**Hand-over: small pneumatic parallel gripper with two jaws**

I visited a plant that assembles connectors and solenoids on its own lines. Its workshop repairs every gripper, and the plant carries the cost of each stop. It wants one small gripper for robot wrists and transfer slides.

**Work**
- Both jaws move together about the centre, 4 mm each, at 150 mm/s.
- It holds 0.45 kg by friction alone, gripped from outside at 6 bar. Fingers are 20 mm long, friction is 0.1 and the safety factor is two.
- Fingers weigh up to 35 g each.
- Air is filtered, 6 bar nominal, 3 to 8 bar in practice.
- The hall is dry, 10 to 50 °C, without chips or coolant.

**Room**
- At most 56 mm along the open jaws, 30 mm across and 38 mm high, without fingers and fittings.
- At most 160 g.

**Must fit**
- Adapter plate: four M4 screws on 35 x 20 mm, two 3 mm dowels 35 mm apart, and two air holes 25 mm apart for stations without hoses.
- Other stations: M5 fittings with 4 mm studs, at the front or the rear.
- Side mounting: two M3 cap screws 35 mm apart, from either face.
- Fingers: two M3 screws 7 mm apart, with 5 mm centring sleeves, 3 mm long.
- Our switch accessories: an M3 trip dog on each jaw, and a bracket on two M3 screws, 7 mm apart, at each end.

**Repair**
- Their fitters must renew all seals with hand tools, and regrease without taking the gripper off.

**Business**
- We plan 1,000 a year, for this plant and others.
- Works cost should stay under €150.
- We are a machining shop that works from bar. There is no budget for dies or moulds, and one fitter assembles each gripper at a bench.

The designer's answer:

**How hard the fingers must press**

A part of 0.45 kg weighs 4.4 N. Two finger faces at a friction of 0.1, with a factor of two, need 4.4 x 2 / (2 x 0.1) = 44 N at each finger. That force acts 20 mm beyond the finger face, so it also tilts the jaw in its guide, and the tilt costs friction. The drive has to supply clearly more than 44 N a jaw. The strength case is 8 bar.

**One cylinder above the jaws**

Two small cylinders could lie along the jaws and push them directly. Each would need about 70 N with its seal drag, which is just over a 12 mm bore at 6 bar. Side by side, with three walls of 2 mm, they fill the whole 30 mm of width. The racks and pinion that would keep the jaws centred have no room between them. There would also be two sets of seals to renew.

I choose one upright cylinder between the mounting face and the jaws. A single piston moves both jaws, so they stay together without a pinion.

**A wedge that pushes and pulls**

Bell cranks could turn the piston's motion through 90 degrees, but their pins touch along lines and wear loose. A wedge with a T-hook on each slope works on flat faces and drives both ways. The hook's outer face opens the jaw, and its inner faces pull the jaw shut.

The slope is 1.25:1, so 5.25 mm of piston gives 4.2 mm of jaw. At 45 degrees a fully open jaw would press with only 43 N. A 2:1 slope would give half as much force again but need 8.4 mm of piston travel. That adds 3.15 mm to the cylinder and 3.15 mm below the wedge, and the 36.7 mm height becomes 43 mm, over the limit of 38.

Each hook is 5.7 mm wide and 2.2 mm thick, in a slot of 6 x 2.3 mm. The 0.1 mm of play becomes 0.13 mm along the jaw. Grinding inside such a small slot would cost more than this play is worth, because a grip always takes it up the same way. So the slots are milled to size and stay as hardened.

**Guides cut into the body**

Bought rolling guides would run with less friction, but two pairs would take a large share of €150. Instead each jaw is an I-section that slides on two ribs of the housing, and is ground to its own housing. The hall is dry and clean, so the guide stays open and needs no jaw seals.

The finger load acts 30 mm from the middle of the ribs. Fully open, with 13.4 mm of rib in contact, friction of 0.1 raises the need by 1 + 2 x 0.1 x 30 / 13.4 = 1.45, to 64 N at the hook. At 1.25:1 with friction, that takes 62 N of piston force a jaw.

The two body blocks hold about 25 cm³ of metal. In steel they alone would weigh about 196 g, against a limit of 160 g for everything. In 7075-T6 aluminium they weigh about 70 g, and hard anodising gives the ribs and the bore a wearing surface. The jaws and wedge are 16MnCr5, case hardened.

**A 20 mm bore that crosses the joint**

Two jaws at 62 N, plus an estimated 13 N of seal drag, make 137 N. A 20 mm bore with a 6.95 mm rod has 276 mm² on the rod side, which gives 166 N at 6 bar and still 138 N at 5 bar. At 6 bar an 18 mm bore would leave 41 N a finger, or 0.42 kg.

The cylinder lies in the cap and continues through a spigot 4.45 mm long into the housing. The piston seal therefore never crosses the joint, and the stroke uses height in both blocks. At 8 bar the air lifts the cap with at most 0.8 x 434 mm² = 347 N, or 87 N on each of four M3 screws.

The piston stops on the cap's floor when closed and on the housing's partition when open. The rod runs in that partition. Piston and rod are one piece of stainless 420, so no air can leak along the screw that holds the wedge. All the seals are bought NBR rings, which suit dry air at 10 to 50 °C.

**Air ways, and the blow at the open stop**

A 1.5 mm gallery on each side joins a front port, a rear port and a direct port in the mounting face. Set screws plug the ports at the rear and in the mounting face until a station needs them. The left gallery opens the jaws. The right one feeds the rod side through a riser across the joint.

When the piston stops at the open end, the jaws and fingers run on until the lips of the slots catch them. So the riser is only 0.8 mm in the housing, and it throttles the exhaust. Choked air leaves at about 0.2 l/s per mm² and bar. Through 0.50 mm², with a coefficient of 0.8, that is 0.08 l/s at cylinder pressure, or 0.29 m/s on 276 mm² and 0.23 m/s at the jaws. When the jaws close at 150 mm/s, the piston runs at 188 mm/s. The rod side then needs 0.36 l/s of free air, and the hole can pass about 0.55 l/s from 6 bar.

No cable runs inside. Each jaw's end takes the trip dog, and the rear wall takes a switch bracket at each end.

**A thousand a year from bar**

Without dies, the housing and cap are milled from bar, in six and four set-ups. The guide runs straight through the housing, so a cutter can pass from end to end. The cap's bore is cut to 20.035 mm, and the coat closes it by 0.025 mm. The jaws and wedge are milled soft, hardened, and ground only on open faces. The piston is turned. The cover under the wedge is laser cut from 1.5 mm stainless 304.

**Putting it together, and taking it apart**

1. The nipples, dowel and rod seal go into the housing.
2. Both jaws slide onto the wedge in the open, and the three enter the guide together from one end.
3. The piston goes in from above. With the jaws part open, one M3 screw from below clamps the wedge to the rod.
4. The riser seal, the cap with its ring and plugs, and four screws follow, then the cover.

For new seals, the fitter takes off the cap and the cover, undoes the piston screw and lifts out the piston. The jaws stay in their guide. Hexagon keys, a seal pick and a spanner on the piston's 8 mm flats are enough, with fresh threadlocker for the screws. A nipple at the front and one at the rear feed grease to the wedge through the ribs.

**Against the brief**

- Stroke: hook play can take 0.13 mm from a jaw when it reverses slowly, and a drive of 4.0 mm would miss by that much. Each jaw is driven 4.2 mm, which leaves 4.2 - 0.13 = 4.07 mm. Met at the drawn sizes; before release, the tolerances of piston travel and slot must be fitted into the 0.07 mm left.
- Payload: with the estimated drag and friction, met over the whole stroke. Fully open, only 13.4 mm of rib carries the jaw. At 45 degrees the finger force would fall to 43 N there, and the payload to 0.44 kg. The slope of 1.25:1 turns 76 N of piston force into 78 N at the hook: 78 / (1 + 6 / 13.4) = 54 N.
- Speed of 150 mm/s: the air ways allow it; to be tested with the plant's tubes.
- Fingers of 35 g: the repeated blow on the slot lips is to be tested.
- Pressure: at 3 bar the piston has 83 N against 13 N of drag, and the grip falls to about 25 N a finger. That carries 2 x 0.1 x 25 = 5 N, hardly more than the part's 4.4 N. So the circuit diagram supplied with the gripper has a pressure switch in the closing line, which bars the lift below 5 bar. There the piston has 138 N, which still gives 54 x (138 - 13) / (166 - 13) = 44 N. That is the bare need, on an estimated drag, so the switch must be set from the measured grip. The brief asks for the payload at 6 bar only, but below 5 bar no part may be lifted, and the plant has yet to be asked whether it can keep 5 bar at the gripper. At 8 bar a hook pulls with about 150 N on at least 3.0 x 4.6 mm of neck, or 11 N/mm², which is little for steel. Leakage at 3 and 8 bar is to be tested.
- Dry hall, 10 to 50 °C: NBR bears about -30 to 100 °C, and 30 °C of warming takes only 0.002 mm of the guide's play. Met.
- Size: 50.4 x 27 x 36.7 mm with the jaws open, within 56 x 30 x 38 mm. Met.
- Mass: about 148 g from volumes, against 160 g. Met, to be confirmed on the scales.
- Plate, side, finger, fitting and switch connections: M4 on 35 x 20 mm, dowels and side screws 35 mm apart, air holes 25 mm, finger and bracket screws 7 mm, 5 mm sleeve seats, and 5.6 mm of M5 thread for the 4 mm studs. Met. A station without hoses also needs seals in its adapter plate, and two more M5 plugs for the front ports, which must still be added to the parts list.
- Seal change: met. Greasing in place: met. A plate against the front or the rear covers one nipple, and the other stays free.
- Works cost: not costed; it must be worked out against €150 before release. The plain guides, the unground slots and the absence of tooling serve it.

Three weak spots remain. A new jaw must be ground to its housing, so the plant can't swap jaws freely. We must still ask whether its workshop would stock housings with fitted jaws. The open guide doesn't suit chips or coolant. The grip is lost with the air unless a check valve is fitted outside. A falling part can hurt someone, so the circuit diagram also puts a piloted check valve with a hand vent in the closing line.

Before release, stroke, grip and mass must be checked, and valve and switch tested with failing air.

design.py (build123d, millimetres) builds the pieces and their assembly, and ends with product, the parts list, where each made piece names the folder of its shop programs. Its other words: bodies: what moves as one, the first standing still; joins: how the copies of a body hold; joints: a tree, each at 0 in the pose drawn; stops: copies that meet at the end of a range; loops: pins that close a linkage; order: each copy with the way it comes from, and how far; show: about six seconds of the product at work; stands: false if it is held, hung or bolted down; mounted: what a wall, door or bench holds; along: threaded on before the wire is fixed; part_of: the larger machine; yearly: how many are made in a year; spec: the ratings, loads, sizes and flows of such a product; drives: what moves each axis; tools: tool points with their payload.

FILE: design.py
"""Pneumatic two-jaw parallel gripper, 4 mm a jaw: a double-acting piston drives both jaws through a wedge with two T-hooks."""
import math

from build123d import *


# Body. Heights are measured from the housing's jaw face towards the mounting face.
LENGTH, WIDTH = 42, 27
HOUSING_H, CAP_H = 27.5, 9
EDGE_R = 1  # upright and lower edges of the housing
EDGE_END, EDGE_PILOT = 23.25, 3  # the upright rounding runs out here, round a cutter with this pilot
SEAM_CHAMFER, CAP_CHAMFER = 0.2, 0.3
LEAD_IN = 0.3
DRILL_POINT = 140
REAM_STOCK, REAM_ROOM = 0.2, 0.6  # a reamed hole is drilled this much smaller, and this much deeper

# Threads: major diameter, pitch, tap drill
M2, M3, M4, M5 = (2, 0.4, 1.6), (3, 0.5, 2.5), (4, 0.7, 3.3), (5, 0.8, 4.2)
M2_CLEAR, M3_CLEAR = 2.4, 3.2

# Stroke
STROKE = 4.2  # each jaw: 4, and room for the hook's play when it reverses slowly
OPENING = 1.8
RATIO = 1.25  # piston travel to jaw travel
SLOPE = math.degrees(math.atan(RATIO))  # of the hooks
PISTON_STROKE = RATIO * STROKE
HOOK_PLAY = 0.1  # the T-slots stay as hardened; in a grip each hook bears on one side of its play
GUIDE_PLAY = 0.06  # anodising takes 0.025 of it, and each jaw is ground to its housing

# Mounting face
MOUNT_PITCH = (35, 20)  # M4, to the robot's adapter plate
LOCATOR_PITCH, LOCATOR_D, LOCATOR_MOUTH = 35, 3, 3.2  # H7, for ISO 8734 dowels
LOCATOR_DEPTH = 5
SCREW_PITCH, SCREW_BORE_D, SCREW_SUNK = (29, 10), 6.2, 0.3  # the heads lie below the face
SCREW_SINK_D, SCREW_BORE_DEPTH = 6, 0.5  # a countersink in the floor of a shallow counterbore
SCREW_TAP, SCREW_DRILL = 4.1, 4.9  # depths in the housing
DIRECT_PITCH, DIRECT_MOUTH, PLUG_SUNK = 25, 3.4, 0.4  # M3 ports for a hoseless supply
DIRECT_TAP, DIRECT_DRILL = 4.3, 5.8

# Front face
PORT_PITCH, PORT_Z = 23, 4  # M5 x 0.8 air ports; height above the cap's joint face
PORT_MOUTH = 5.4  # a fitting's washer seals on the flat face round it
PORT_TAP, PORT_DRILL = 5.6, 6.6  # a fitting's 4 mm stud, and two pitches for the bottoming tap's lead
CROSS_PITCH, CROSS_Z, CROSS_BORE_D, CROSS_MOUTH = 35, 20.25, 5.8, 6.1  # for ISO 4762 M3 screws
CROSS_BORE_DEPTH = 5.5
NIPPLE_Z, NIPPLE_HEAD_D, FUNNEL_D, FUNNEL_MOUTH = 9, 4.8, 4, 1.4
NIPPLE_HEAD_H, NIPPLE_SHANK_D, NIPPLE_L = 1.5, 3.5, 4.5
NIPPLE_SEAT_D, NIPPLE_REAM, NIPPLE_DRILL, NIPPLE_PRESS, GREASE_D = 4.9, 4.8, 5.4, 0.06, 1.5
FUNNEL_DEPTH, NIPPLE_BALL_D = 1.2, 1.6

# Jaw and guide: an I-section that slides on two ribs
GUIDE_W, WEB_W, JAW_TOP = 14, 8.5, 16.75
GROOVE_Z = (7.5, 12)
JAW_PROUD = 0.2
GUIDE_CLEAR = 0.2  # at the faces that don't bear
JAW_INNER = 2.5  # the closed jaw's inner end, from the middle: it clears the piston screw's head
JAW_W = GUIDE_W - GUIDE_PLAY
RIB_Z = (GROOVE_Z[0] + GUIDE_PLAY / 2, GROOVE_Z[1] - GUIDE_PLAY / 2)
RIB_GAP, ROOF_W, ROOF_Z = WEB_W + 2 * GUIDE_CLEAR, GUIDE_W + 2 * GUIDE_CLEAR, JAW_TOP + GUIDE_CLEAR
JAW_CHAMFER, FLANK_CHAMFER = 0.2, 0.3  # the lower flanks' edges clear a cutter's radius of 0.5 where rib and wall meet
RAMP_L, RAMP_ANGLE = 0.6, 30  # lead-in round the inner end, which rides up on the grease

# Wedge cover
COVER_L, COVER_W, COVER_T, COVER_R, COVER_CLEAR = 13, 24, 1.5, 2.5, 0.2
COVER_PITCH, COVER_SINK_D, COVER_TAP, COVER_DRILL = (6, 18), 4.4, 4.4, 5
STEP_X, STEP_Z = COVER_L / 2 + 0.5, COVER_T + GUIDE_CLEAR  # the jaw's step, which passes over the cover

# Finger face: two M3 threads, each with an H7 seat for a standard 5 h6 x 3 centring sleeve, which is bought,
# pushes in either way round, and goes in with the finger that holds it
FINGER_PITCH, FINGER_TAP, FINGER_DRILL = 7, 7, 8.5
FINGER_X = [(STEP_X + LENGTH / 2 + side * FINGER_PITCH) / 2 for side in (-1, 1)]
SLEEVE_D, SLEEVE_SEAT = 5, 1.6

# Position sensing, for the maker's accessories: each jaw's end takes an adjustable M3 trip dog, and each end of the
# rear wall the bracket of an inductive switch, one for open and one for closed
DOG_Z = 12
BRACKET_Y, BRACKET_Z = (WIDTH + GUIDE_W) / 4, (5, 12)
SENSING_TAP, SENSING_DRILL, SENSING_MOUTH = 6.5, 7.5, 3.4

# Wedge and T-slots
WEDGE_Z = 7.25  # its tip, with the jaws closed
HEAD_L, HEAD_W, HEAD_H, HEAD_TIP = 22, 8, 9, 10.4
SLOT_W, SLOT_T, SLOT_NECK, LIP_T = 6, 2.3, 3.3, 2
HOOK_SIDE, LIP_CLEAR = 0.15, 0.3
HOOK_W, HOOK_T, NECK_W = SLOT_W - 2 * HOOK_SIDE, SLOT_T - HOOK_PLAY, SLOT_NECK - 2 * HOOK_SIDE
HOOK_GROOVE = LIP_T + LIP_CLEAR
HOOK_LEAD, SLOT_LEAD = (2, 0.6), (3, 0.5)  # the hook's tapered nose and the slot's flared mouth: length, and so much a side
GAP_W, GAP_H, GAP_R = 6.5, 4.5, 0.5  # between the hooks, for the piston screw's head
ROD_SEAT_D, ROD_SEAT, SEAT_CHAMFER = 6, 2, 0.2  # for the rod's pilot; it stays as hardened

# Cylinder
BORE_D, ROD_BORE_D, FIT = 20, 7, 0.05
BORED_D = BORE_D + 0.035  # anodising closes it by 0.025, to the middle of H7
ROD_D = ROD_BORE_D - FIT
PILOT_D = ROD_SEAT_D - 0.1  # the wedge lines up with the jaws in this play, and the screw then clamps it
SEAT_D, SEAT_Z = 23.5, 22.25  # the housing's seat for the spigot, and its floor
SPIGOT_D, SPIGOT_L = SEAT_D - 0.1, 4.45
PISTON_D, PISTON_H, PISTON_T = BORE_D - 0.4, 6, 4  # the rod guides it; once anodised, the plays of rod bore and spigot take half of the rim's room
BOSS_D, BOSS_H, BOSS_FLATS = 10, 0.8, 8
BORE_DEPTH = SEAT_Z + PISTON_STROKE + PISTON_H - HOUSING_H
ROD_L = SEAT_Z + PISTON_STROKE - (WEDGE_Z + HEAD_H - ROD_SEAT)
ROD_TAP, ROD_DRILL, ROD_MOUTH = 7, 8.5, 3.2
RELIEF_D, RELIEF_W = 6.6, 0.6  # run-out for the grinding wheel at the rod's root
SEAL_LEAD, SEAL_ANGLE = 0.6, 30  # lead-ins that a seal passes
DOWEL_AT, DOWEL_D, DOWEL_L, DOWEL_SLIP = (-18.5, 5.5), 2, 6, 0.05  # clocks the cap
DOWEL_DEPTH, DOWEL_MOUTH = 3.3, 2.4  # its hole in the cap; its lead-ins

# Seals (bore, cord), their grooves (diameter, width, height of the middle) and recesses (diameter, depth)
PISTON_SEAL, PISTON_GROOVE = (17, 1.5), (17.4, 2, BOSS_H + PISTON_T / 2)
ROD_SEAL, ROD_GROOVE = (7, 1.5), (9.5, 2, 19.65)
CAP_SEAL, CAP_GROOVE = (21.5, 1), (21.9, 1.3, -1.5)
RISER_SEAL, RISER_RECESS = (1.5, 1), (3.8, 0.8)  # in the housing, where it lies face up while the cap goes on

# Air ways. A crescent is a side cut in a bore (cutter diameter, its distance from the axis, lower face)
AIR_D, RISER_AT, RISER_DEPTH, CRESCENT_H = 1.5, (12, -8.4), 4.75, 1.5  # the riser leaves the right port behind the fitting's stud
THROTTLE_D = 0.8  # the riser in the housing is a fixed throttle: it meters the rod side's exhaust, and spares the hooks at the open stop
OPEN_CRESCENT, CLOSE_CRESCENT = (10, 6.8, PORT_Z), (10, 10, SEAT_Z)
CLOSE_ANGLE = -42  # where the closing crescent lies round the axis: on the riser, and clear of the cap screw

# Bought screws: thread, length, head diameter, head height, hexagon socket, its depth
CAP_SCREW = (M3, 12, 5.8, 1.7, 2, 1.2)
PISTON_SCREW = (M3, 8, 5.5, 3, 2.5, 1.65)
COVER_SCREW = (M2, 5, 4, 1.2, 1.3, 0.8)

# Port plugs: thread, length, hexagon socket, its depth
DIRECT_PLUG = (M3, 3, 1.5, 1.2)
REAR_PLUG = (M5, 4, 2.5, 1.6)  # as long as a fitting's stud, and bears 16 N at most

UP = (Align.CENTER, Align.CENTER, Align.MIN)
DOWN = (Align.CENTER, Align.CENTER, Align.MAX)
SIDES = (Plane.XZ.offset(WIDTH / 2), Plane((0, WIDTH / 2, 0), (-1, 0, 0), (0, 1, 0)))  # front and rear; their y is the height
SIN, COS = math.sin(math.radians(SLOPE)), math.cos(math.radians(SLOPE))
SEAL_FLARE = SEAL_LEAD * math.tan(math.radians(SEAL_ANGLE))
RAMP_RISE = RAMP_L * math.tan(math.radians(RAMP_ANGLE))
ROD_LEAD = (ROD_D - PILOT_D) / 2 / math.tan(math.radians(SEAL_ANGLE))  # the cone from pilot to rod, which opens the rod seal
# Planes on the slope: x runs up along it, z points away from the jaw's metal, into the wedge.
HOOK_FACE = Plane((HEAD_TIP / 2, 0, 0), (COS, 0, SIN), (-SIN, 0, COS))
SLOT_FLOOR = Plane((HEAD_TIP / 2, 0, WEDGE_Z), (COS, 0, SIN), (-SIN, 0, COS)).offset(-HOOK_PLAY / 2)
HOOK_NOSE = (HEAD_L - HEAD_TIP) / 2 * COS + HEAD_H * SIN  # the hook's far end, along its plane
SLOT_MOUTH = (JAW_INNER - SLOT_FLOOR.origin.X) / COS  # where the slot's floor begins, along its plane


def corners(pitch):
    """The four points of a rectangular hole pattern."""
    return [(i * pitch[0] / 2, j * pitch[1] / 2) for i, j in ((-1, -1), (1, -1), (1, 1), (-1, 1))]


def pair(pitch, y=0):
    """Two points, evenly to the left and right of the middle."""
    return [(-pitch / 2, y), (pitch / 2, y)]


def guide_outline(grow=0):
    """The guide's section as (y, z): an open channel, two ribs, and a T-slot above them; wider all round by grow."""
    wall, rib, slot = GUIDE_W / 2 + grow, RIB_GAP / 2 + grow, ROOF_W / 2 + grow
    half = [(wall, -1), (wall, RIB_Z[0] + grow), (rib, RIB_Z[0] + grow), (rib, RIB_Z[1] - grow), (slot, RIB_Z[1] - grow), (slot, ROOF_Z + grow)]
    return half + [(-y, z) for y, z in reversed(half)]


def jaw_outline(inset=0):
    """The jaw's I-section as (y, z), smaller all round by inset."""
    side, web, low, high = JAW_W / 2 - inset, WEB_W / 2 - inset, GROOVE_Z[0] - inset, GROOVE_Z[1] + inset
    half = [(side, inset - JAW_PROUD), (side, low), (web, low), (web, high), (side, high), (side, JAW_TOP - inset)]
    return half + [(-y, z) for y, z in reversed(half)]


def point_length(d):
    """How far a drill's point reaches past its full diameter."""
    return d / 2 / math.tan(math.radians(DRILL_POINT / 2))


def blind_hole(d, depth, drill_d, drill_depth, mouth=0):
    """A tapped or reamed hole down from z = 0, with its drilling, drill point and countersunk mouth."""
    top = [(mouth / 2, 0), (d / 2, (d - mouth) / 2)] if mouth else [(d / 2, 0)]
    step = [(d / 2, -depth), (drill_d / 2, -depth)] if d > drill_d else []
    with BuildPart(mode=Mode.PRIVATE) as hole:
        with BuildSketch(Plane.XZ):
            Polygon((0, 0), (0, -drill_depth - point_length(drill_d)), (drill_d / 2, -drill_depth), *step[::-1], *top[::-1], align=None)
        revolve(axis=Axis.Z)
    return hole.part


def edge_run_out():
    """What the corner-rounding cutter sweeps where it stops: its axis is z, the face that it rounds is z = 0."""
    pilot = EDGE_PILOT / 2
    with BuildPart(mode=Mode.PRIVATE) as cutter:
        with BuildSketch(Plane.XZ):
            Rectangle(pilot + EDGE_R, EDGE_R, align=(Align.MIN, Align.MAX))
            with Locations((pilot + EDGE_R, -EDGE_R)):
                Circle(EDGE_R, mode=Mode.SUBTRACT)
        revolve(axis=Axis.Z)
    return cutter.part


def make_housing():
    run_out = edge_run_out()
    screw_hole = blind_hole(M3[0], SCREW_TAP, M3[2], SCREW_DRILL)
    cover_hole = blind_hole(M2[0], COVER_TAP, M2[2], COVER_DRILL)
    dowel_hole = blind_hole(DOWEL_D, DOWEL_L / 2, DOWEL_D - REAM_STOCK, DOWEL_L / 2 + REAM_ROOM, DOWEL_MOUTH)
    nipple_hole = blind_hole(NIPPLE_SHANK_D, NIPPLE_REAM, NIPPLE_SHANK_D - REAM_STOCK, NIPPLE_DRILL)
    bracket_hole = blind_hole(M3[0], SENSING_TAP, M3[2], SENSING_DRILL, SENSING_MOUTH)
    with BuildPart() as housing:
        # Block with rounded edges, which run out to sharp corners under the cap
        Box(LENGTH, WIDTH, EDGE_END, align=UP)
        fillet(housing.edges().filter_by_position(Axis.Z, 0, EDGE_END - 1), EDGE_R)
        with Locations((0, 0, EDGE_END)):
            Box(LENGTH, WIDTH, HOUSING_H - EDGE_END, align=UP)
        chamfer(housing.edges().group_by(Axis.Z)[-1], SEAM_CHAMFER)
        with Locations(*SIDES), Locations(*pair(LENGTH + EDGE_PILOT, EDGE_END)):
            add(run_out, mode=Mode.SUBTRACT)

        # Jaw guide, with a lead-in at each mouth
        for x, grow in ((-LENGTH / 2, LEAD_IN), (LEAD_IN - LENGTH / 2, 0), (LENGTH / 2 - LEAD_IN, 0), (LENGTH / 2, LEAD_IN)):
            with BuildSketch(Plane.YZ.offset(x)):
                Polygon(*guide_outline(grow), align=None)
        loft(ruled=True, mode=Mode.SUBTRACT)

        # Recess and threads for the wedge cover
        with BuildSketch():
            RectangleRounded(COVER_L + 2 * COVER_CLEAR, COVER_W + 2 * COVER_CLEAR, COVER_R + COVER_CLEAR)
        extrude(amount=COVER_T, mode=Mode.SUBTRACT)
        with Locations(Plane((0, 0, COVER_T), z_dir=(0, 0, -1), x_dir=(1, 0, 0))), Locations(*corners(COVER_PITCH)):
            add(cover_hole, mode=Mode.SUBTRACT)

        # Spigot seat, rod bore and rod seal groove
        seat, rod = SEAT_D / 2, ROD_BORE_D / 2
        with BuildSketch(Plane.XZ):
            Polygon((0, ROOF_Z), (rod + LEAD_IN, ROOF_Z), (rod, ROOF_Z + LEAD_IN), (rod, SEAT_Z - LEAD_IN), (rod + LEAD_IN, SEAT_Z), (seat, SEAT_Z),
                    (seat, HOUSING_H - SEAL_LEAD), (seat + SEAL_FLARE, HOUSING_H), (0, HOUSING_H), align=None)
            with Locations((0, ROD_GROOVE[2])):
                Rectangle(ROD_GROOVE[0] / 2, ROD_GROOVE[1], align=(Align.MIN, Align.CENTER))
        revolve(axis=Axis.Z, mode=Mode.SUBTRACT)

        # Closing air: the throttled riser with its O-ring recess, and a crescent from it to the rod side
        with Locations((0, 0, CLOSE_CRESCENT[2])), PolarLocations(CLOSE_CRESCENT[1], 1, CLOSE_ANGLE):
            Cylinder(CLOSE_CRESCENT[0] / 2, CRESCENT_H, align=UP, mode=Mode.SUBTRACT)
        with Locations((*RISER_AT, HOUSING_H)):
            add(blind_hole(THROTTLE_D, 0, THROTTLE_D, RISER_DEPTH), mode=Mode.SUBTRACT)
            Hole(RISER_RECESS[0] / 2, RISER_RECESS[1])

        # Threads for the cap screws and the hole for the dowel
        with Locations((0, 0, HOUSING_H)):
            with Locations(*corners(SCREW_PITCH)):
                add(screw_hole, mode=Mode.SUBTRACT)
            with Locations(DOWEL_AT):
                add(dowel_hole, mode=Mode.SUBTRACT)

        # Cross holes, counterbored from both sides
        with Locations(*SIDES), Locations(*pair(CROSS_PITCH, CROSS_Z)):
            CounterBoreHole(M3_CLEAR / 2, CROSS_BORE_D / 2, CROSS_BORE_DEPTH, WIDTH / 2)
            CounterSinkHole(M3_CLEAR / 2, CROSS_MOUTH / 2, CROSS_BORE_DEPTH, 90)

        # Threads for a switch bracket at each end
        with Locations(*[Location((side * LENGTH / 2, BRACKET_Y, z), (0, side * 90, 0)) for side in (-1, 1) for z in BRACKET_Z]):
            add(bracket_hole, mode=Mode.SUBTRACT)

        # Seats of the front and rear grease nipples, and the grease ways through the ribs
        with Locations(*SIDES), Locations((0, NIPPLE_Z)):
            add(nipple_hole, mode=Mode.SUBTRACT)
            CounterBoreHole(GREASE_D / 2, NIPPLE_SEAT_D / 2, NIPPLE_HEAD_H, WIDTH / 2)
    return housing.part


def make_cap():
    locator = blind_hole(LOCATOR_D, LOCATOR_DEPTH, LOCATOR_D - REAM_STOCK, LOCATOR_DEPTH + REAM_ROOM, LOCATOR_MOUTH)
    direct_port = blind_hole(M3[0], DIRECT_TAP, M3[2], DIRECT_DRILL, DIRECT_MOUTH)
    port = blind_hole(M5[0], PORT_TAP, M5[2], PORT_DRILL, PORT_MOUTH)
    dowel_hole = blind_hole(DOWEL_D + DOWEL_SLIP, DOWEL_DEPTH, DOWEL_D - REAM_STOCK, DOWEL_DEPTH + REAM_ROOM, DOWEL_MOUTH)
    with BuildPart() as cap:
        Box(LENGTH, WIDTH, CAP_H, align=UP)
        chamfer(cap.edges().group_by(Axis.Z)[-1], CAP_CHAMFER)
        chamfer(cap.edges().group_by(Axis.Z)[0], SEAM_CHAMFER)

        # Spigot with its O-ring groove
        spigot, bore = SPIGOT_D / 2, BORED_D / 2
        with BuildSketch(Plane.XZ):
            Polygon((0, 0), (0, -SPIGOT_L), (spigot - LEAD_IN, -SPIGOT_L), (spigot, LEAD_IN - SPIGOT_L), (spigot, 0), align=None)
            with Locations((CAP_GROOVE[0] / 2, CAP_GROOVE[2])):
                Rectangle(spigot, CAP_GROOVE[1], align=(Align.MIN, Align.CENTER), mode=Mode.SUBTRACT)
        revolve(axis=Axis.Z)

        # Cylinder bore
        with BuildSketch(Plane.XZ):
            Polygon((0, -SPIGOT_L), (bore + SEAL_FLARE, -SPIGOT_L), (bore, SEAL_LEAD - SPIGOT_L), (bore, BORE_DEPTH), (0, BORE_DEPTH), align=None)
        revolve(axis=Axis.Z, mode=Mode.SUBTRACT)

        # Opening air: a crescent from the left gallery to the top of the bore
        with Locations((-OPEN_CRESCENT[1], 0, OPEN_CRESCENT[2])):
            Cylinder(OPEN_CRESCENT[0] / 2, CRESCENT_H, align=UP, mode=Mode.SUBTRACT)

        # Mounting face: threads, dowel holes, sunk cap screw holes and direct ports
        with Locations((0, 0, CAP_H)):
            with Locations(*corners(MOUNT_PITCH)):
                Hole(M4[0] / 2, CAP_H)
            with Locations(*pair(LOCATOR_PITCH)):
                add(locator, mode=Mode.SUBTRACT)
            with Locations(*corners(SCREW_PITCH)):
                Hole(SCREW_BORE_D / 2, SCREW_BORE_DEPTH)
                with Locations((0, 0, -SCREW_BORE_DEPTH)):
                    CounterSinkHole(M3_CLEAR / 2, SCREW_SINK_D / 2, CAP_H, 90)
            with Locations(*pair(DIRECT_PITCH)):
                add(direct_port, mode=Mode.SUBTRACT)

        # Air ports
        with Locations(*SIDES), Locations(*pair(PORT_PITCH, PORT_Z)):
            add(port, mode=Mode.SUBTRACT)
        with Locations(SIDES[0]), Locations(*pair(PORT_PITCH, PORT_Z)):
            Hole(AIR_D / 2, WIDTH)

        # Joint face: the riser from the right port, and the dowel hole
        with Locations(Location((*RISER_AT, 0), (180, 0, 0))):
            Hole(AIR_D / 2, PORT_Z)
        with Locations(Location((*DOWEL_AT, 0), (180, 0, 0))):
            add(dowel_hole, mode=Mode.SUBTRACT)
    return cap.part


def make_jaw():
    """The right jaw, closed: x = 0 is the gripper's middle and z = 0 the housing's jaw face."""
    finger_hole = blind_hole(M3[0], FINGER_TAP, M3[2], FINGER_DRILL)
    dog_hole = blind_hole(M3[0], SENSING_TAP, M3[2], SENSING_DRILL, SENSING_MOUTH)
    with BuildPart() as jaw:
        # I-section, with a ramp round the inner end and a chamfer round the outer one
        for x, inset in ((JAW_INNER, RAMP_RISE), (JAW_INNER + RAMP_L, 0), (LENGTH / 2 - JAW_CHAMFER, 0), (LENGTH / 2, JAW_CHAMFER)):
            with BuildSketch(Plane.YZ.offset(x)):
                Polygon(*jaw_outline(inset), align=None)
        loft(ruled=True)

        # Chamfers along the lower flanks and the top
        with BuildSketch(Plane.YZ):
            with Locations(*pair(JAW_W, GROOVE_Z[0])):
                RegularPolygon(FLANK_CHAMFER, 4)
            with Locations(*pair(JAW_W, JAW_TOP)):
                RegularPolygon(JAW_CHAMFER, 4)
        extrude(amount=LENGTH / 2, mode=Mode.SUBTRACT)

        # Step that passes over the cover
        with Locations((0, 0, STEP_Z)):
            Box(2 * STEP_X, WIDTH, STEP_Z + JAW_PROUD, align=DOWN, mode=Mode.SUBTRACT)

        # Sloping T-slot with a flared mouth, and room for the wedge between the two cheeks that run on the ribs
        with Locations(SLOT_FLOOR):
            Box(LENGTH, SLOT_W, SLOT_T, align=UP, mode=Mode.SUBTRACT)
            Box(LENGTH, SLOT_NECK, SLOT_T + LIP_T, align=UP, mode=Mode.SUBTRACT)
        with BuildSketch(SLOT_FLOOR):
            flare = [(SLOT_MOUTH, SLOT_W / 2 + SLOT_LEAD[1]), (SLOT_MOUTH + SLOT_LEAD[0], SLOT_W / 2)]
            Polygon(*[(x, -y) for x, y in flare], *flare[::-1], align=None)
        extrude(amount=SLOT_T, mode=Mode.SUBTRACT)
        with Locations(SLOT_FLOOR.offset(SLOT_T + LIP_T)):
            Box(LENGTH, RIB_GAP, JAW_TOP, align=UP, mode=Mode.SUBTRACT)

        # Thread for the trip dog
        with Locations(Location((LENGTH / 2, 0, DOG_Z), (0, 90, 0))):
            add(dog_hole, mode=Mode.SUBTRACT)

        # Finger threads with H7 seats for the centring sleeves
        with Locations(*[Location((x, 0, -JAW_PROUD), (180, 0, 0)) for x in FINGER_X]):
            add(finger_hole, mode=Mode.SUBTRACT)
            Cylinder(SLEEVE_D / 2, SLEEVE_SEAT, align=DOWN, mode=Mode.SUBTRACT)
            Cone(SLEEVE_D / 2 - JAW_CHAMFER, SLEEVE_D / 2 + JAW_CHAMFER, 2 * JAW_CHAMFER, align=DOWN, mode=Mode.SUBTRACT)
    return jaw.part


def make_wedge():
    """Roof-shaped block with two T-hooks, screwed to the end of the piston's rod; z = 0 is the tip."""
    with BuildPart() as wedge:
        # The right half
        with BuildSketch(Plane.XZ):
            Polygon((0, 0), (HEAD_TIP / 2, 0), (HEAD_L / 2, (HEAD_L - HEAD_TIP) / 2 * SIN / COS), (HEAD_L / 2, HEAD_H), (0, HEAD_H), align=None)
            RectangleRounded(GAP_W, 2 * GAP_H, GAP_R, mode=Mode.SUBTRACT)
        extrude(amount=HEAD_W / 2, both=True)

        # Each side is cut down to the hook's width, with a tapered nose, and grooved right through for the jaw's lip
        with BuildSketch(HOOK_FACE):
            side = [(-HEAD_TIP, HOOK_W / 2), (HOOK_NOSE - HOOK_LEAD[0], HOOK_W / 2), (HOOK_NOSE, HOOK_W / 2 - HOOK_LEAD[1])]
            Rectangle(LENGTH, WIDTH)
            Polygon(*[(x, -y) for x, y in side], *side[::-1], align=None, mode=Mode.SUBTRACT)
        extrude(amount=HOOK_T, mode=Mode.SUBTRACT)
        with Locations(HOOK_FACE.offset(HOOK_T)), Locations((0, -(NECK_W + HEAD_W) / 2), (0, (NECK_W + HEAD_W) / 2)):
            Box(LENGTH, HEAD_W, HOOK_GROOVE, align=UP, mode=Mode.SUBTRACT)
        mirror(about=Plane.YZ)

        # Seat for the rod's pilot, and the hole for the piston screw
        with Locations((0, 0, HEAD_H)):
            CounterBoreHole(M3_CLEAR / 2, ROD_SEAT_D / 2, ROD_SEAT, HEAD_H)
            Cone(ROD_SEAT_D / 2 - SEAT_CHAMFER, ROD_SEAT_D / 2 + SEAT_CHAMFER, 2 * SEAT_CHAMFER, align=DOWN, mode=Mode.SUBTRACT)
    return wedge.part


def make_piston():
    """Disc and rod in one, with a stop boss on each side of the disc that lets the air in behind it; z = 0 is the lower boss."""
    rod_hole = blind_hole(M3[0], ROD_TAP, M3[2], ROD_DRILL, ROD_MOUTH)
    with BuildPart() as piston:
        # Disc with its bosses and seal groove
        with Locations((0, 0, BOSS_H)):
            Cylinder(PISTON_D / 2, PISTON_T, align=UP)
        chamfer(piston.edges().filter_by(GeomType.CIRCLE), LEAD_IN)
        Cylinder(BOSS_D / 2, PISTON_H, align=UP)
        with BuildSketch(Plane.XZ):
            with Locations((PISTON_GROOVE[0] / 2, PISTON_GROOVE[2])):
                Rectangle(BOSS_D, PISTON_GROOVE[1], align=(Align.MIN, Align.CENTER))
        revolve(axis=Axis.Z, mode=Mode.SUBTRACT)

        # Two flats hold it while its screw is tightened
        with Locations((0, 0, BOSS_H + PISTON_T)), Locations(*pair(BOSS_FLATS + BOSS_D)):
            Box(BOSS_D, BOSS_D, PISTON_H, align=UP, mode=Mode.SUBTRACT)

        # Rod with its pilot, whose whole end face bears in the wedge, and a blind thread
        rod, pilot, neck = ROD_D / 2, PILOT_D / 2, ROD_SEAT - ROD_L
        with BuildSketch(Plane.XZ):
            Polygon((0, 0), (0, -ROD_L), (pilot - SEAT_CHAMFER, -ROD_L), (pilot, SEAT_CHAMFER - ROD_L), (pilot, neck), (rod, neck + ROD_LEAD), (rod, 0), align=None)
            with Locations((RELIEF_D / 2, 0)):
                Rectangle(ROD_D, RELIEF_W, align=(Align.MIN, Align.MAX), mode=Mode.SUBTRACT)
        revolve(axis=Axis.Z)
        with Locations(Location((0, 0, -ROD_L), (180, 0, 0))):
            add(rod_hole, mode=Mode.SUBTRACT)
    return piston.part


def make_cover():
    """Closes the wedge chamber between the jaws; z = 0 is its inner face."""
    with BuildPart() as cover:
        with BuildSketch():
            RectangleRounded(COVER_L, COVER_W, COVER_R)
        extrude(amount=COVER_T)
        with Locations((0, 0, COVER_T)), Locations(*corners(COVER_PITCH)):
            CounterSinkHole(M2_CLEAR / 2, COVER_SINK_D / 2, COVER_T, 90)
    return cover.part


def make_nipple():
    """Miniature drive-in funnel nipple; z = 0 is its rim."""
    head, shank, way = NIPPLE_HEAD_D / 2, (NIPPLE_SHANK_D + NIPPLE_PRESS) / 2, NIPPLE_BALL_D / 2 + 0.1
    with BuildPart() as nipple:
        with BuildSketch(Plane.XZ):
            Polygon((FUNNEL_D / 2, 0), (FUNNEL_MOUTH / 2, -FUNNEL_DEPTH), (way, -FUNNEL_DEPTH - 0.35), (way, -NIPPLE_L), (shank - LEAD_IN, -NIPPLE_L),
                    (shank, LEAD_IN - NIPPLE_L), (shank, -NIPPLE_HEAD_H), (head, -NIPPLE_HEAD_H), (head, 0), align=None)
        revolve(axis=Axis.Z)
    return nipple.part


def make_nipple_ball():
    with BuildPart() as ball:
        Sphere(NIPPLE_BALL_D / 2)
    return ball.part


def make_screw(thread, length, head_d, head_h, socket, socket_depth):
    """Countersunk socket screw; z = 0 is the top of its head."""
    r, tip = thread[0] / 2, 0.6 * thread[1]
    with BuildPart() as screw:
        with BuildSketch(Plane.XZ):
            Polygon((0, 0), (0, -length), (r - tip, -length), (r, tip - length), (r, -head_h), (head_d / 2, head_d / 2 - r - head_h), (head_d / 2, 0), align=None)
        revolve(axis=Axis.Z)
        with BuildSketch():
            RegularPolygon(socket / 2, 6, major_radius=False)
        extrude(amount=-socket_depth, mode=Mode.SUBTRACT)
    return screw.part


def make_cap_head_screw(thread, length, head_d, head_h, socket, socket_depth):
    """Socket cap screw; z = 0 is the face that bears."""
    with BuildPart() as screw:
        Cylinder(head_d / 2, head_h, align=UP)
        Cylinder(thread[0] / 2, length, align=DOWN)
        ends = screw.edges().group_by(Axis.Z)
        chamfer(ends[0] + ends[-1], 0.6 * thread[1])
        with BuildSketch(Plane.XY.offset(head_h)):
            RegularPolygon(socket / 2, 6, major_radius=False)
        extrude(amount=-socket_depth, mode=Mode.SUBTRACT)
    return screw.part


def make_plug(thread, length, socket, socket_depth):
    """Set screw; z = 0 is its top."""
    with BuildPart() as plug:
        Cylinder(thread[0] / 2, length, align=DOWN)
        chamfer(plug.edges().group_by(Axis.Z)[0], 0.12 * thread[0])
        with BuildSketch():
            RegularPolygon(socket / 2, 6, major_radius=False)
        extrude(amount=-socket_depth, mode=Mode.SUBTRACT)
    return plug.part


def make_dowel():
    with BuildPart() as dowel:
        Cylinder(DOWEL_D / 2, DOWEL_L, align=UP)
        chamfer(dowel.edges().filter_by(GeomType.CIRCLE), 0.1 * DOWEL_D)
    return dowel.part


def make_o_ring(bore, cord):
    with BuildPart() as ring:
        Torus((bore + cord) / 2, cord / 2)
    return ring.part


def make_quad_ring():
    """Four-lobed piston seal, stretched into its groove."""
    cord = PISTON_SEAL[1]
    with BuildPart() as ring:
        with BuildSketch(Plane.XZ):
            with Locations(((PISTON_GROOVE[0] + BORE_D) / 4, 0)):
                Rectangle(0.8 * cord, 0.8 * cord)
                with GridLocations(0.56 * cord, 0.56 * cord, 2, 2):
                    Circle(0.22 * cord)
        revolve(axis=Axis.Z)
    return ring.part


def screw_entry(name, screw, finish):
    thread, length, _, head_h = screw[:4]
    return {"bought": name, "material": "steel", "finish": finish,
            "threads": [{"male": True, "d": thread[0], "pitch": thread[1], "from": [0, 0, -head_h], "to": [0, 0, -length]}]}


# Heights in the assembly; the finger faces lie at z = 0.
BASE = JAW_PROUD
JOINT, TOP = BASE + HOUSING_H, BASE + HOUSING_H + CAP_H
WEDGE_AT, PISTON_AT = BASE + WEDGE_Z - RATIO * OPENING, BASE + SEAT_Z + PISTON_STROKE - RATIO * OPENING
TRAVEL = [-OPENING, STROKE - OPENING]  # of each jaw: closed, open
PISTON_TRAVEL = [RATIO * to for to in TRAVEL]
HOOK_AT = (HEAD_TIP / 2 + 4, WEDGE_AT + 4 * RATIO + HOOK_T / 2 / COS)  # x and z of a point in the middle of the right hook

if __name__ == "__main__":
    jaw = make_jaw()
    cap_screw, cover_screw = make_screw(*CAP_SCREW), make_screw(*COVER_SCREW)
    direct_plug, rear_plug = make_plug(*DIRECT_PLUG), make_plug(*REAR_PLUG)
    nipple, nipple_ball = make_nipple(), make_nipple_ball()
    assembly = Compound(children=[
        Location((0, 0, BASE)) * make_housing(),  # Housing-1
        Location((0, 0, JOINT)) * make_cap(),  # Cap-1
        Location((OPENING, 0, BASE)) * jaw,  # Jaw-1
        Location((-OPENING, 0, BASE), (0, 0, 180)) * jaw,  # Jaw-2
        Location((0, 0, WEDGE_AT)) * make_wedge(),  # Wedge-1
        Location((0, 0, PISTON_AT)) * make_piston(),  # Piston-1
        Location((0, 0, WEDGE_AT + GAP_H), (180, 0, 0)) * make_cap_head_screw(*PISTON_SCREW),  # Piston screw-1
        Location((0, 0, PISTON_AT + PISTON_GROOVE[2])) * make_quad_ring(),  # Piston seal-1
        Location((0, 0, BASE + ROD_GROOVE[2])) * make_o_ring(*ROD_SEAL),  # Rod seal-1
        Location((0, 0, JOINT + CAP_GROOVE[2])) * make_o_ring(*CAP_SEAL),  # Cap seal-1
        Location((*RISER_AT, JOINT - RISER_RECESS[1] / 2)) * make_o_ring(*RISER_SEAL),  # Riser seal-1
        Location((*DOWEL_AT, JOINT - DOWEL_L / 2)) * make_dowel(),  # Dowel-1
        *[Location((x, y, TOP - SCREW_SUNK)) * cap_screw for x, y in corners(SCREW_PITCH)],  # Cap screw
        *[Location((x, y, TOP - PLUG_SUNK)) * direct_plug for x, y in pair(DIRECT_PITCH)],  # Direct port plug
        *[Location((x, y, JOINT + PORT_Z), (-90, 0, 0)) * rear_plug for x, y in pair(PORT_PITCH, WIDTH / 2)],  # Rear port plug
        Location((0, 0, BASE + COVER_T), (180, 0, 0)) * make_cover(),  # Wedge cover-1
        *[Location((x, y, BASE), (180, 0, 0)) * cover_screw for x, y in corners(COVER_PITCH)],  # Cover screw
        *[Location((0, side * WIDTH / 2, BASE + NIPPLE_Z), (-90 * side, 0, 0)) * nipple for side in (-1, 1)],  # Grease nipple
        *[Location((0, side * (WIDTH / 2 - FUNNEL_DEPTH - 0.4), BASE + NIPPLE_Z)) * nipple_ball for side in (-1, 1)],  # Nipple ball
    ])

# Supply: air at 6 bar (3 to 8) from an outside 5/2 valve; the left ports open the jaws, the right ones close them.
# The closing line has a piloted check valve with a hand vent, and a pressure switch that bars the lift below 5 bar.
# The two position switches, like the fingers and fittings, are the user's, and are wired straight to the robot's inputs.
BAR, BAR_MOST = 6, 8
FRICTION, SEAL_DRAG = 0.1, 13  # of the greased hooks and guides; of the piston and rod seals, in N
FINGER_L, GUIDED_L = 20, 13.4  # the grip is rated so far from the finger face; the length of rib that carries a fully open jaw
FINGER_ARM = FINGER_L + JAW_PROUD + sum(GROOVE_Z) / 2
CLOSING_N = BAR / 10 * math.pi / 4 * (BORE_D**2 - ROD_D**2)  # 166 N on the piston
HOOK_N = (CLOSING_N - SEAL_DRAG) / 2 / math.tan(math.radians(90 - SLOPE) + math.atan(FRICTION))  # 78 N on each jaw
JAW_N = HOOK_N / (1 + 2 * FRICTION * FINGER_ARM / GUIDED_L)  # 54 N at each finger: 44 N would hold 0.45 kg twice over at a friction of 0.1
NIPPLE = "miniature funnel grease nipple, drive-in 3.5 mm, with ball and spring"

product = {
    "name": "Pneumatic parallel gripper GP 604",
    "yearly": 1000,
    "pieces": {
        "Housing": {"folder": "housing", "material": "aluminium 7075-T6", "finish": "#383836 anodised aluminium"},
        "Cap": {"folder": "cap", "material": "aluminium 7075-T6", "finish": "#323231 anodised aluminium"},
        "Jaw": {"folder": "jaw", "material": "case-hardening steel 16MnCr5", "finish": "#bcb8b0 ground steel"},
        "Wedge": {"folder": "wedge", "material": "case-hardening steel 16MnCr5", "finish": "steel"},
        "Piston": {"folder": "piston", "material": "stainless steel 420", "finish": "stainless steel"},
        "Wedge cover": {"folder": "cover", "material": "stainless steel 304", "finish": "stainless steel"},
        "Cap screw": screw_entry("countersunk socket screw DIN 7991 M3x12, 10.9, zinc plated", CAP_SCREW, "zinc steel"),
        "Piston screw": {"bought": "ISO4762 M3x8", "finish": "zinc steel"},  # class 8.8, tightened to 1.2 N m
        "Cover screw": screw_entry("countersunk socket screw DIN 7991 M2x5, zinc plated", COVER_SCREW, "zinc steel"),
        "Direct port plug": {"bought": "ISO4026 M3x3", "finish": "zinc steel"},
        "Rear port plug": {"bought": "ISO4026 M5x4", "finish": "zinc steel"},
        "Dowel": {"bought": "ISO2338 2x6"},
        "Piston seal": {"bought": "quad ring seal 17 x 1.5, NBR 70", "material": "rubber NBR", "finish": "black rubber"},
        "Rod seal": {"bought": "ORING 7x1.5", "material": "rubber NBR"},
        "Cap seal": {"bought": "ORING 21.5x1", "material": "rubber NBR"},
        "Riser seal": {"bought": "ORING 1.5x1", "material": "rubber NBR"},
        "Grease nipple": {"bought": NIPPLE, "material": "steel", "finish": "nickel", "grams": 0.3},
        "Nipple ball": {"bought": NIPPLE, "material": "steel", "finish": "steel", "grams": 0.02},
    },
    "bodies": {
        "housing": ["Housing-1", "Cap-1"],
        "piston": ["Piston-1", "Piston seal-1", "Piston screw-1", "Wedge-1"],
        "right jaw": ["Jaw-1"],
        "left jaw": ["Jaw-2"],
    },
    "joins": [
        *[[f"Grease nipple-{n}", "Housing-1", "press"] for n in (1, 2)],
        ["Dowel-1", "Housing-1", "press"],  # m6 in H7 is only a light drive fit, and the cap keeps the dowel in
        # Medium threadlocker on the screws, and thread sealant on the port plugs
        ["Piston screw-1", "Piston-1", "glue"],
        *[[f"{screw}-{n}", "Housing-1", "glue"] for screw in ("Cap screw", "Cover screw") for n in (1, 2, 3, 4)],
        *[[f"{plug}-{n}", "Cap-1", "glue"] for plug in ("Direct port plug", "Rear port plug") for n in (1, 2)],
    ],
    "joints": [
        {"name": "piston", "type": "slide", "on": "housing", "moves": "piston", "at": [0, 0, BASE + ROD_GROOVE[2]], "axis": [0, 0, -1], "range": PISTON_TRAVEL},
        {"name": "right jaw", "type": "slide", "on": "housing", "moves": "right jaw", "at": [LENGTH / 4, 0, BASE + sum(GROOVE_Z) / 2], "axis": [1, 0, 0], "range": TRAVEL},
        {"name": "left jaw", "type": "slide", "on": "housing", "moves": "left jaw", "at": [-LENGTH / 4, 0, BASE + sum(GROOVE_Z) / 2], "axis": [-1, 0, 0], "range": TRAVEL},
    ],
    "loops": [
        {"between": ["right jaw", "piston"], "type": "slot", "at": [HOOK_AT[0], 0, HOOK_AT[1]], "axis": [0, 1, 0], "along": [COS, 0, SIN]},
        {"between": ["left jaw", "piston"], "type": "slot", "at": [-HOOK_AT[0], 0, HOOK_AT[1]], "axis": [0, 1, 0], "along": [-COS, 0, SIN]},
    ],
    "stops": [
        {"joint": "piston", "at": PISTON_TRAVEL[0], "between": ["Piston-1", "Cap-1"]},
        {"joint": "piston", "at": PISTON_TRAVEL[1], "between": ["Piston-1", "Housing-1"]},
    ],
    "drives": [{"joint": "piston", "by": ["Cap-1", "Piston-1"], "rated": round(CLOSING_N), "peak": round(CLOSING_N * BAR_MOST / BAR), "speed": 150 * RATIO}],
    "tools": [{"on": "Jaw-1", "at": [OPENING + sum(FINGER_X) / 2, 0, BASE - JAW_PROUD], "payload_kg": 0.45}],
    "order": [
        {"put": ["Housing-1"]},
        {"group": "nipple", "steps": [{"put": ["Grease nipple-1", "Nipple ball-1"]}]},
        {"put": ["@nipple"], "from": [0, -1, 0], "travel": 8},
        {"group": "rear", "steps": [{"put": ["Grease nipple-2", "Nipple ball-2"]}]},
        {"put": ["@rear"], "from": [0, 1, 0], "travel": 8},
        {"put": ["Dowel-1"], "from": [0, 0, 1], "travel": 8},
        {"put": ["Rod seal-1"], "from": [0, 0, 1], "travel": 10},  # it is folded through the bore into its groove
        # Each jaw slides onto its hook in the open. Held by their sleeve seats, the jaws then carry the wedge into the guide.
        {"group": "jaws", "steps": [
            {"put": ["Wedge-1"]},
            {"put": ["Jaw-1"], "from": [COS, 0, SIN], "travel": 16},
            {"put": ["Jaw-2"], "from": [-COS, 0, SIN], "travel": 16},
        ]},
        {"put": ["@jaws"], "from": [1, 0, 0], "travel": 46},
        {"group": "piston", "steps": [{"put": ["Piston-1"]}, {"put": ["Piston seal-1"], "from": [0, 0, 1], "travel": 6}]},
        {"put": ["@piston"], "from": [0, 0, 1], "travel": 18},
        {"put": ["Piston screw-1"], "from": [0, 0, -1], "travel": 20},
        {"put": ["Riser seal-1"], "from": [0, 0, 1], "travel": 6},
        {"group": "cap", "steps": [
            {"put": ["Cap-1"]},
            {"put": ["Direct port plug-1", "Direct port plug-2"], "from": [0, 0, 1], "travel": 6},
            {"put": ["Rear port plug-1", "Rear port plug-2"], "from": [0, 1, 0], "travel": 6},
            {"put": ["Cap seal-1"], "from": [0, 0, -1], "travel": 6},
        ]},
        {"put": ["@cap"], "from": [0, 0, 1], "travel": 14},
        {"put": [f"Cap screw-{n}" for n in (1, 2, 3, 4)], "from": [0, 0, 1], "travel": 15},
        {"put": ["Wedge cover-1"], "from": [0, 0, -1], "travel": 6},
        {"put": [f"Cover screw-{n}" for n in (1, 2, 3, 4)], "from": [0, 0, -1], "travel": 8},
    ],
    "show": [{"move": {"piston": to}, "seconds": 1.2} for to in (*PISTON_TRAVEL[::-1], *PISTON_TRAVEL[::-1], 0)],
    "stands": False,
    "mounted": ["Cap-1"],
    "part_of": "handling robot",
    "spec": {
        "size": [LENGTH + 2 * OPENING, WIDTH, TOP],
        "grams": 148,
        "mates": [["Cap-1", "M5"], ["Cap-1", "M4"], ["Jaw-1", "M3"], ["Jaw-2", "M3"], ["Housing-1", "M3"]],
        "work": [{"drive": "piston", "by": "fluid", "out": "right jaw", "travel": STROKE, "newtons": round(JAW_N), "rated": round(CLOSING_N)}],
        "loads": [
            {"in": "Cap-1", "bar": BAR_MOST},
            *[{"on": copy, "newtons": round(JAW_N * BAR_MOST / BAR), "way": [side, 0, 0], "at": [side * (OPENING + FINGER_X[1]), 0, BASE - JAW_PROUD - FINGER_L]}
              for side, copy in ((1, "Jaw-1"), (-1, "Jaw-2"))],
        ],
        # A clear bore of 0.7 passes the air for the rated speed.
        "flows": [
            {"of": "air", "bar": BAR, "in": [-PORT_PITCH / 2, 1 - WIDTH / 2, JOINT + PORT_Z], "out": [-BOSS_D / 2 - 2, 0, JOINT + BORE_DEPTH - 1], "bore": 0.7},
            {"of": "air", "bar": BAR, "in": [PORT_PITCH / 2, 1 - WIDTH / 2, JOINT + PORT_Z], "out": [BOSS_D / 2 + 2, 0, BASE + SEAT_Z + 1], "bore": 0.7},
        ],
    },
}
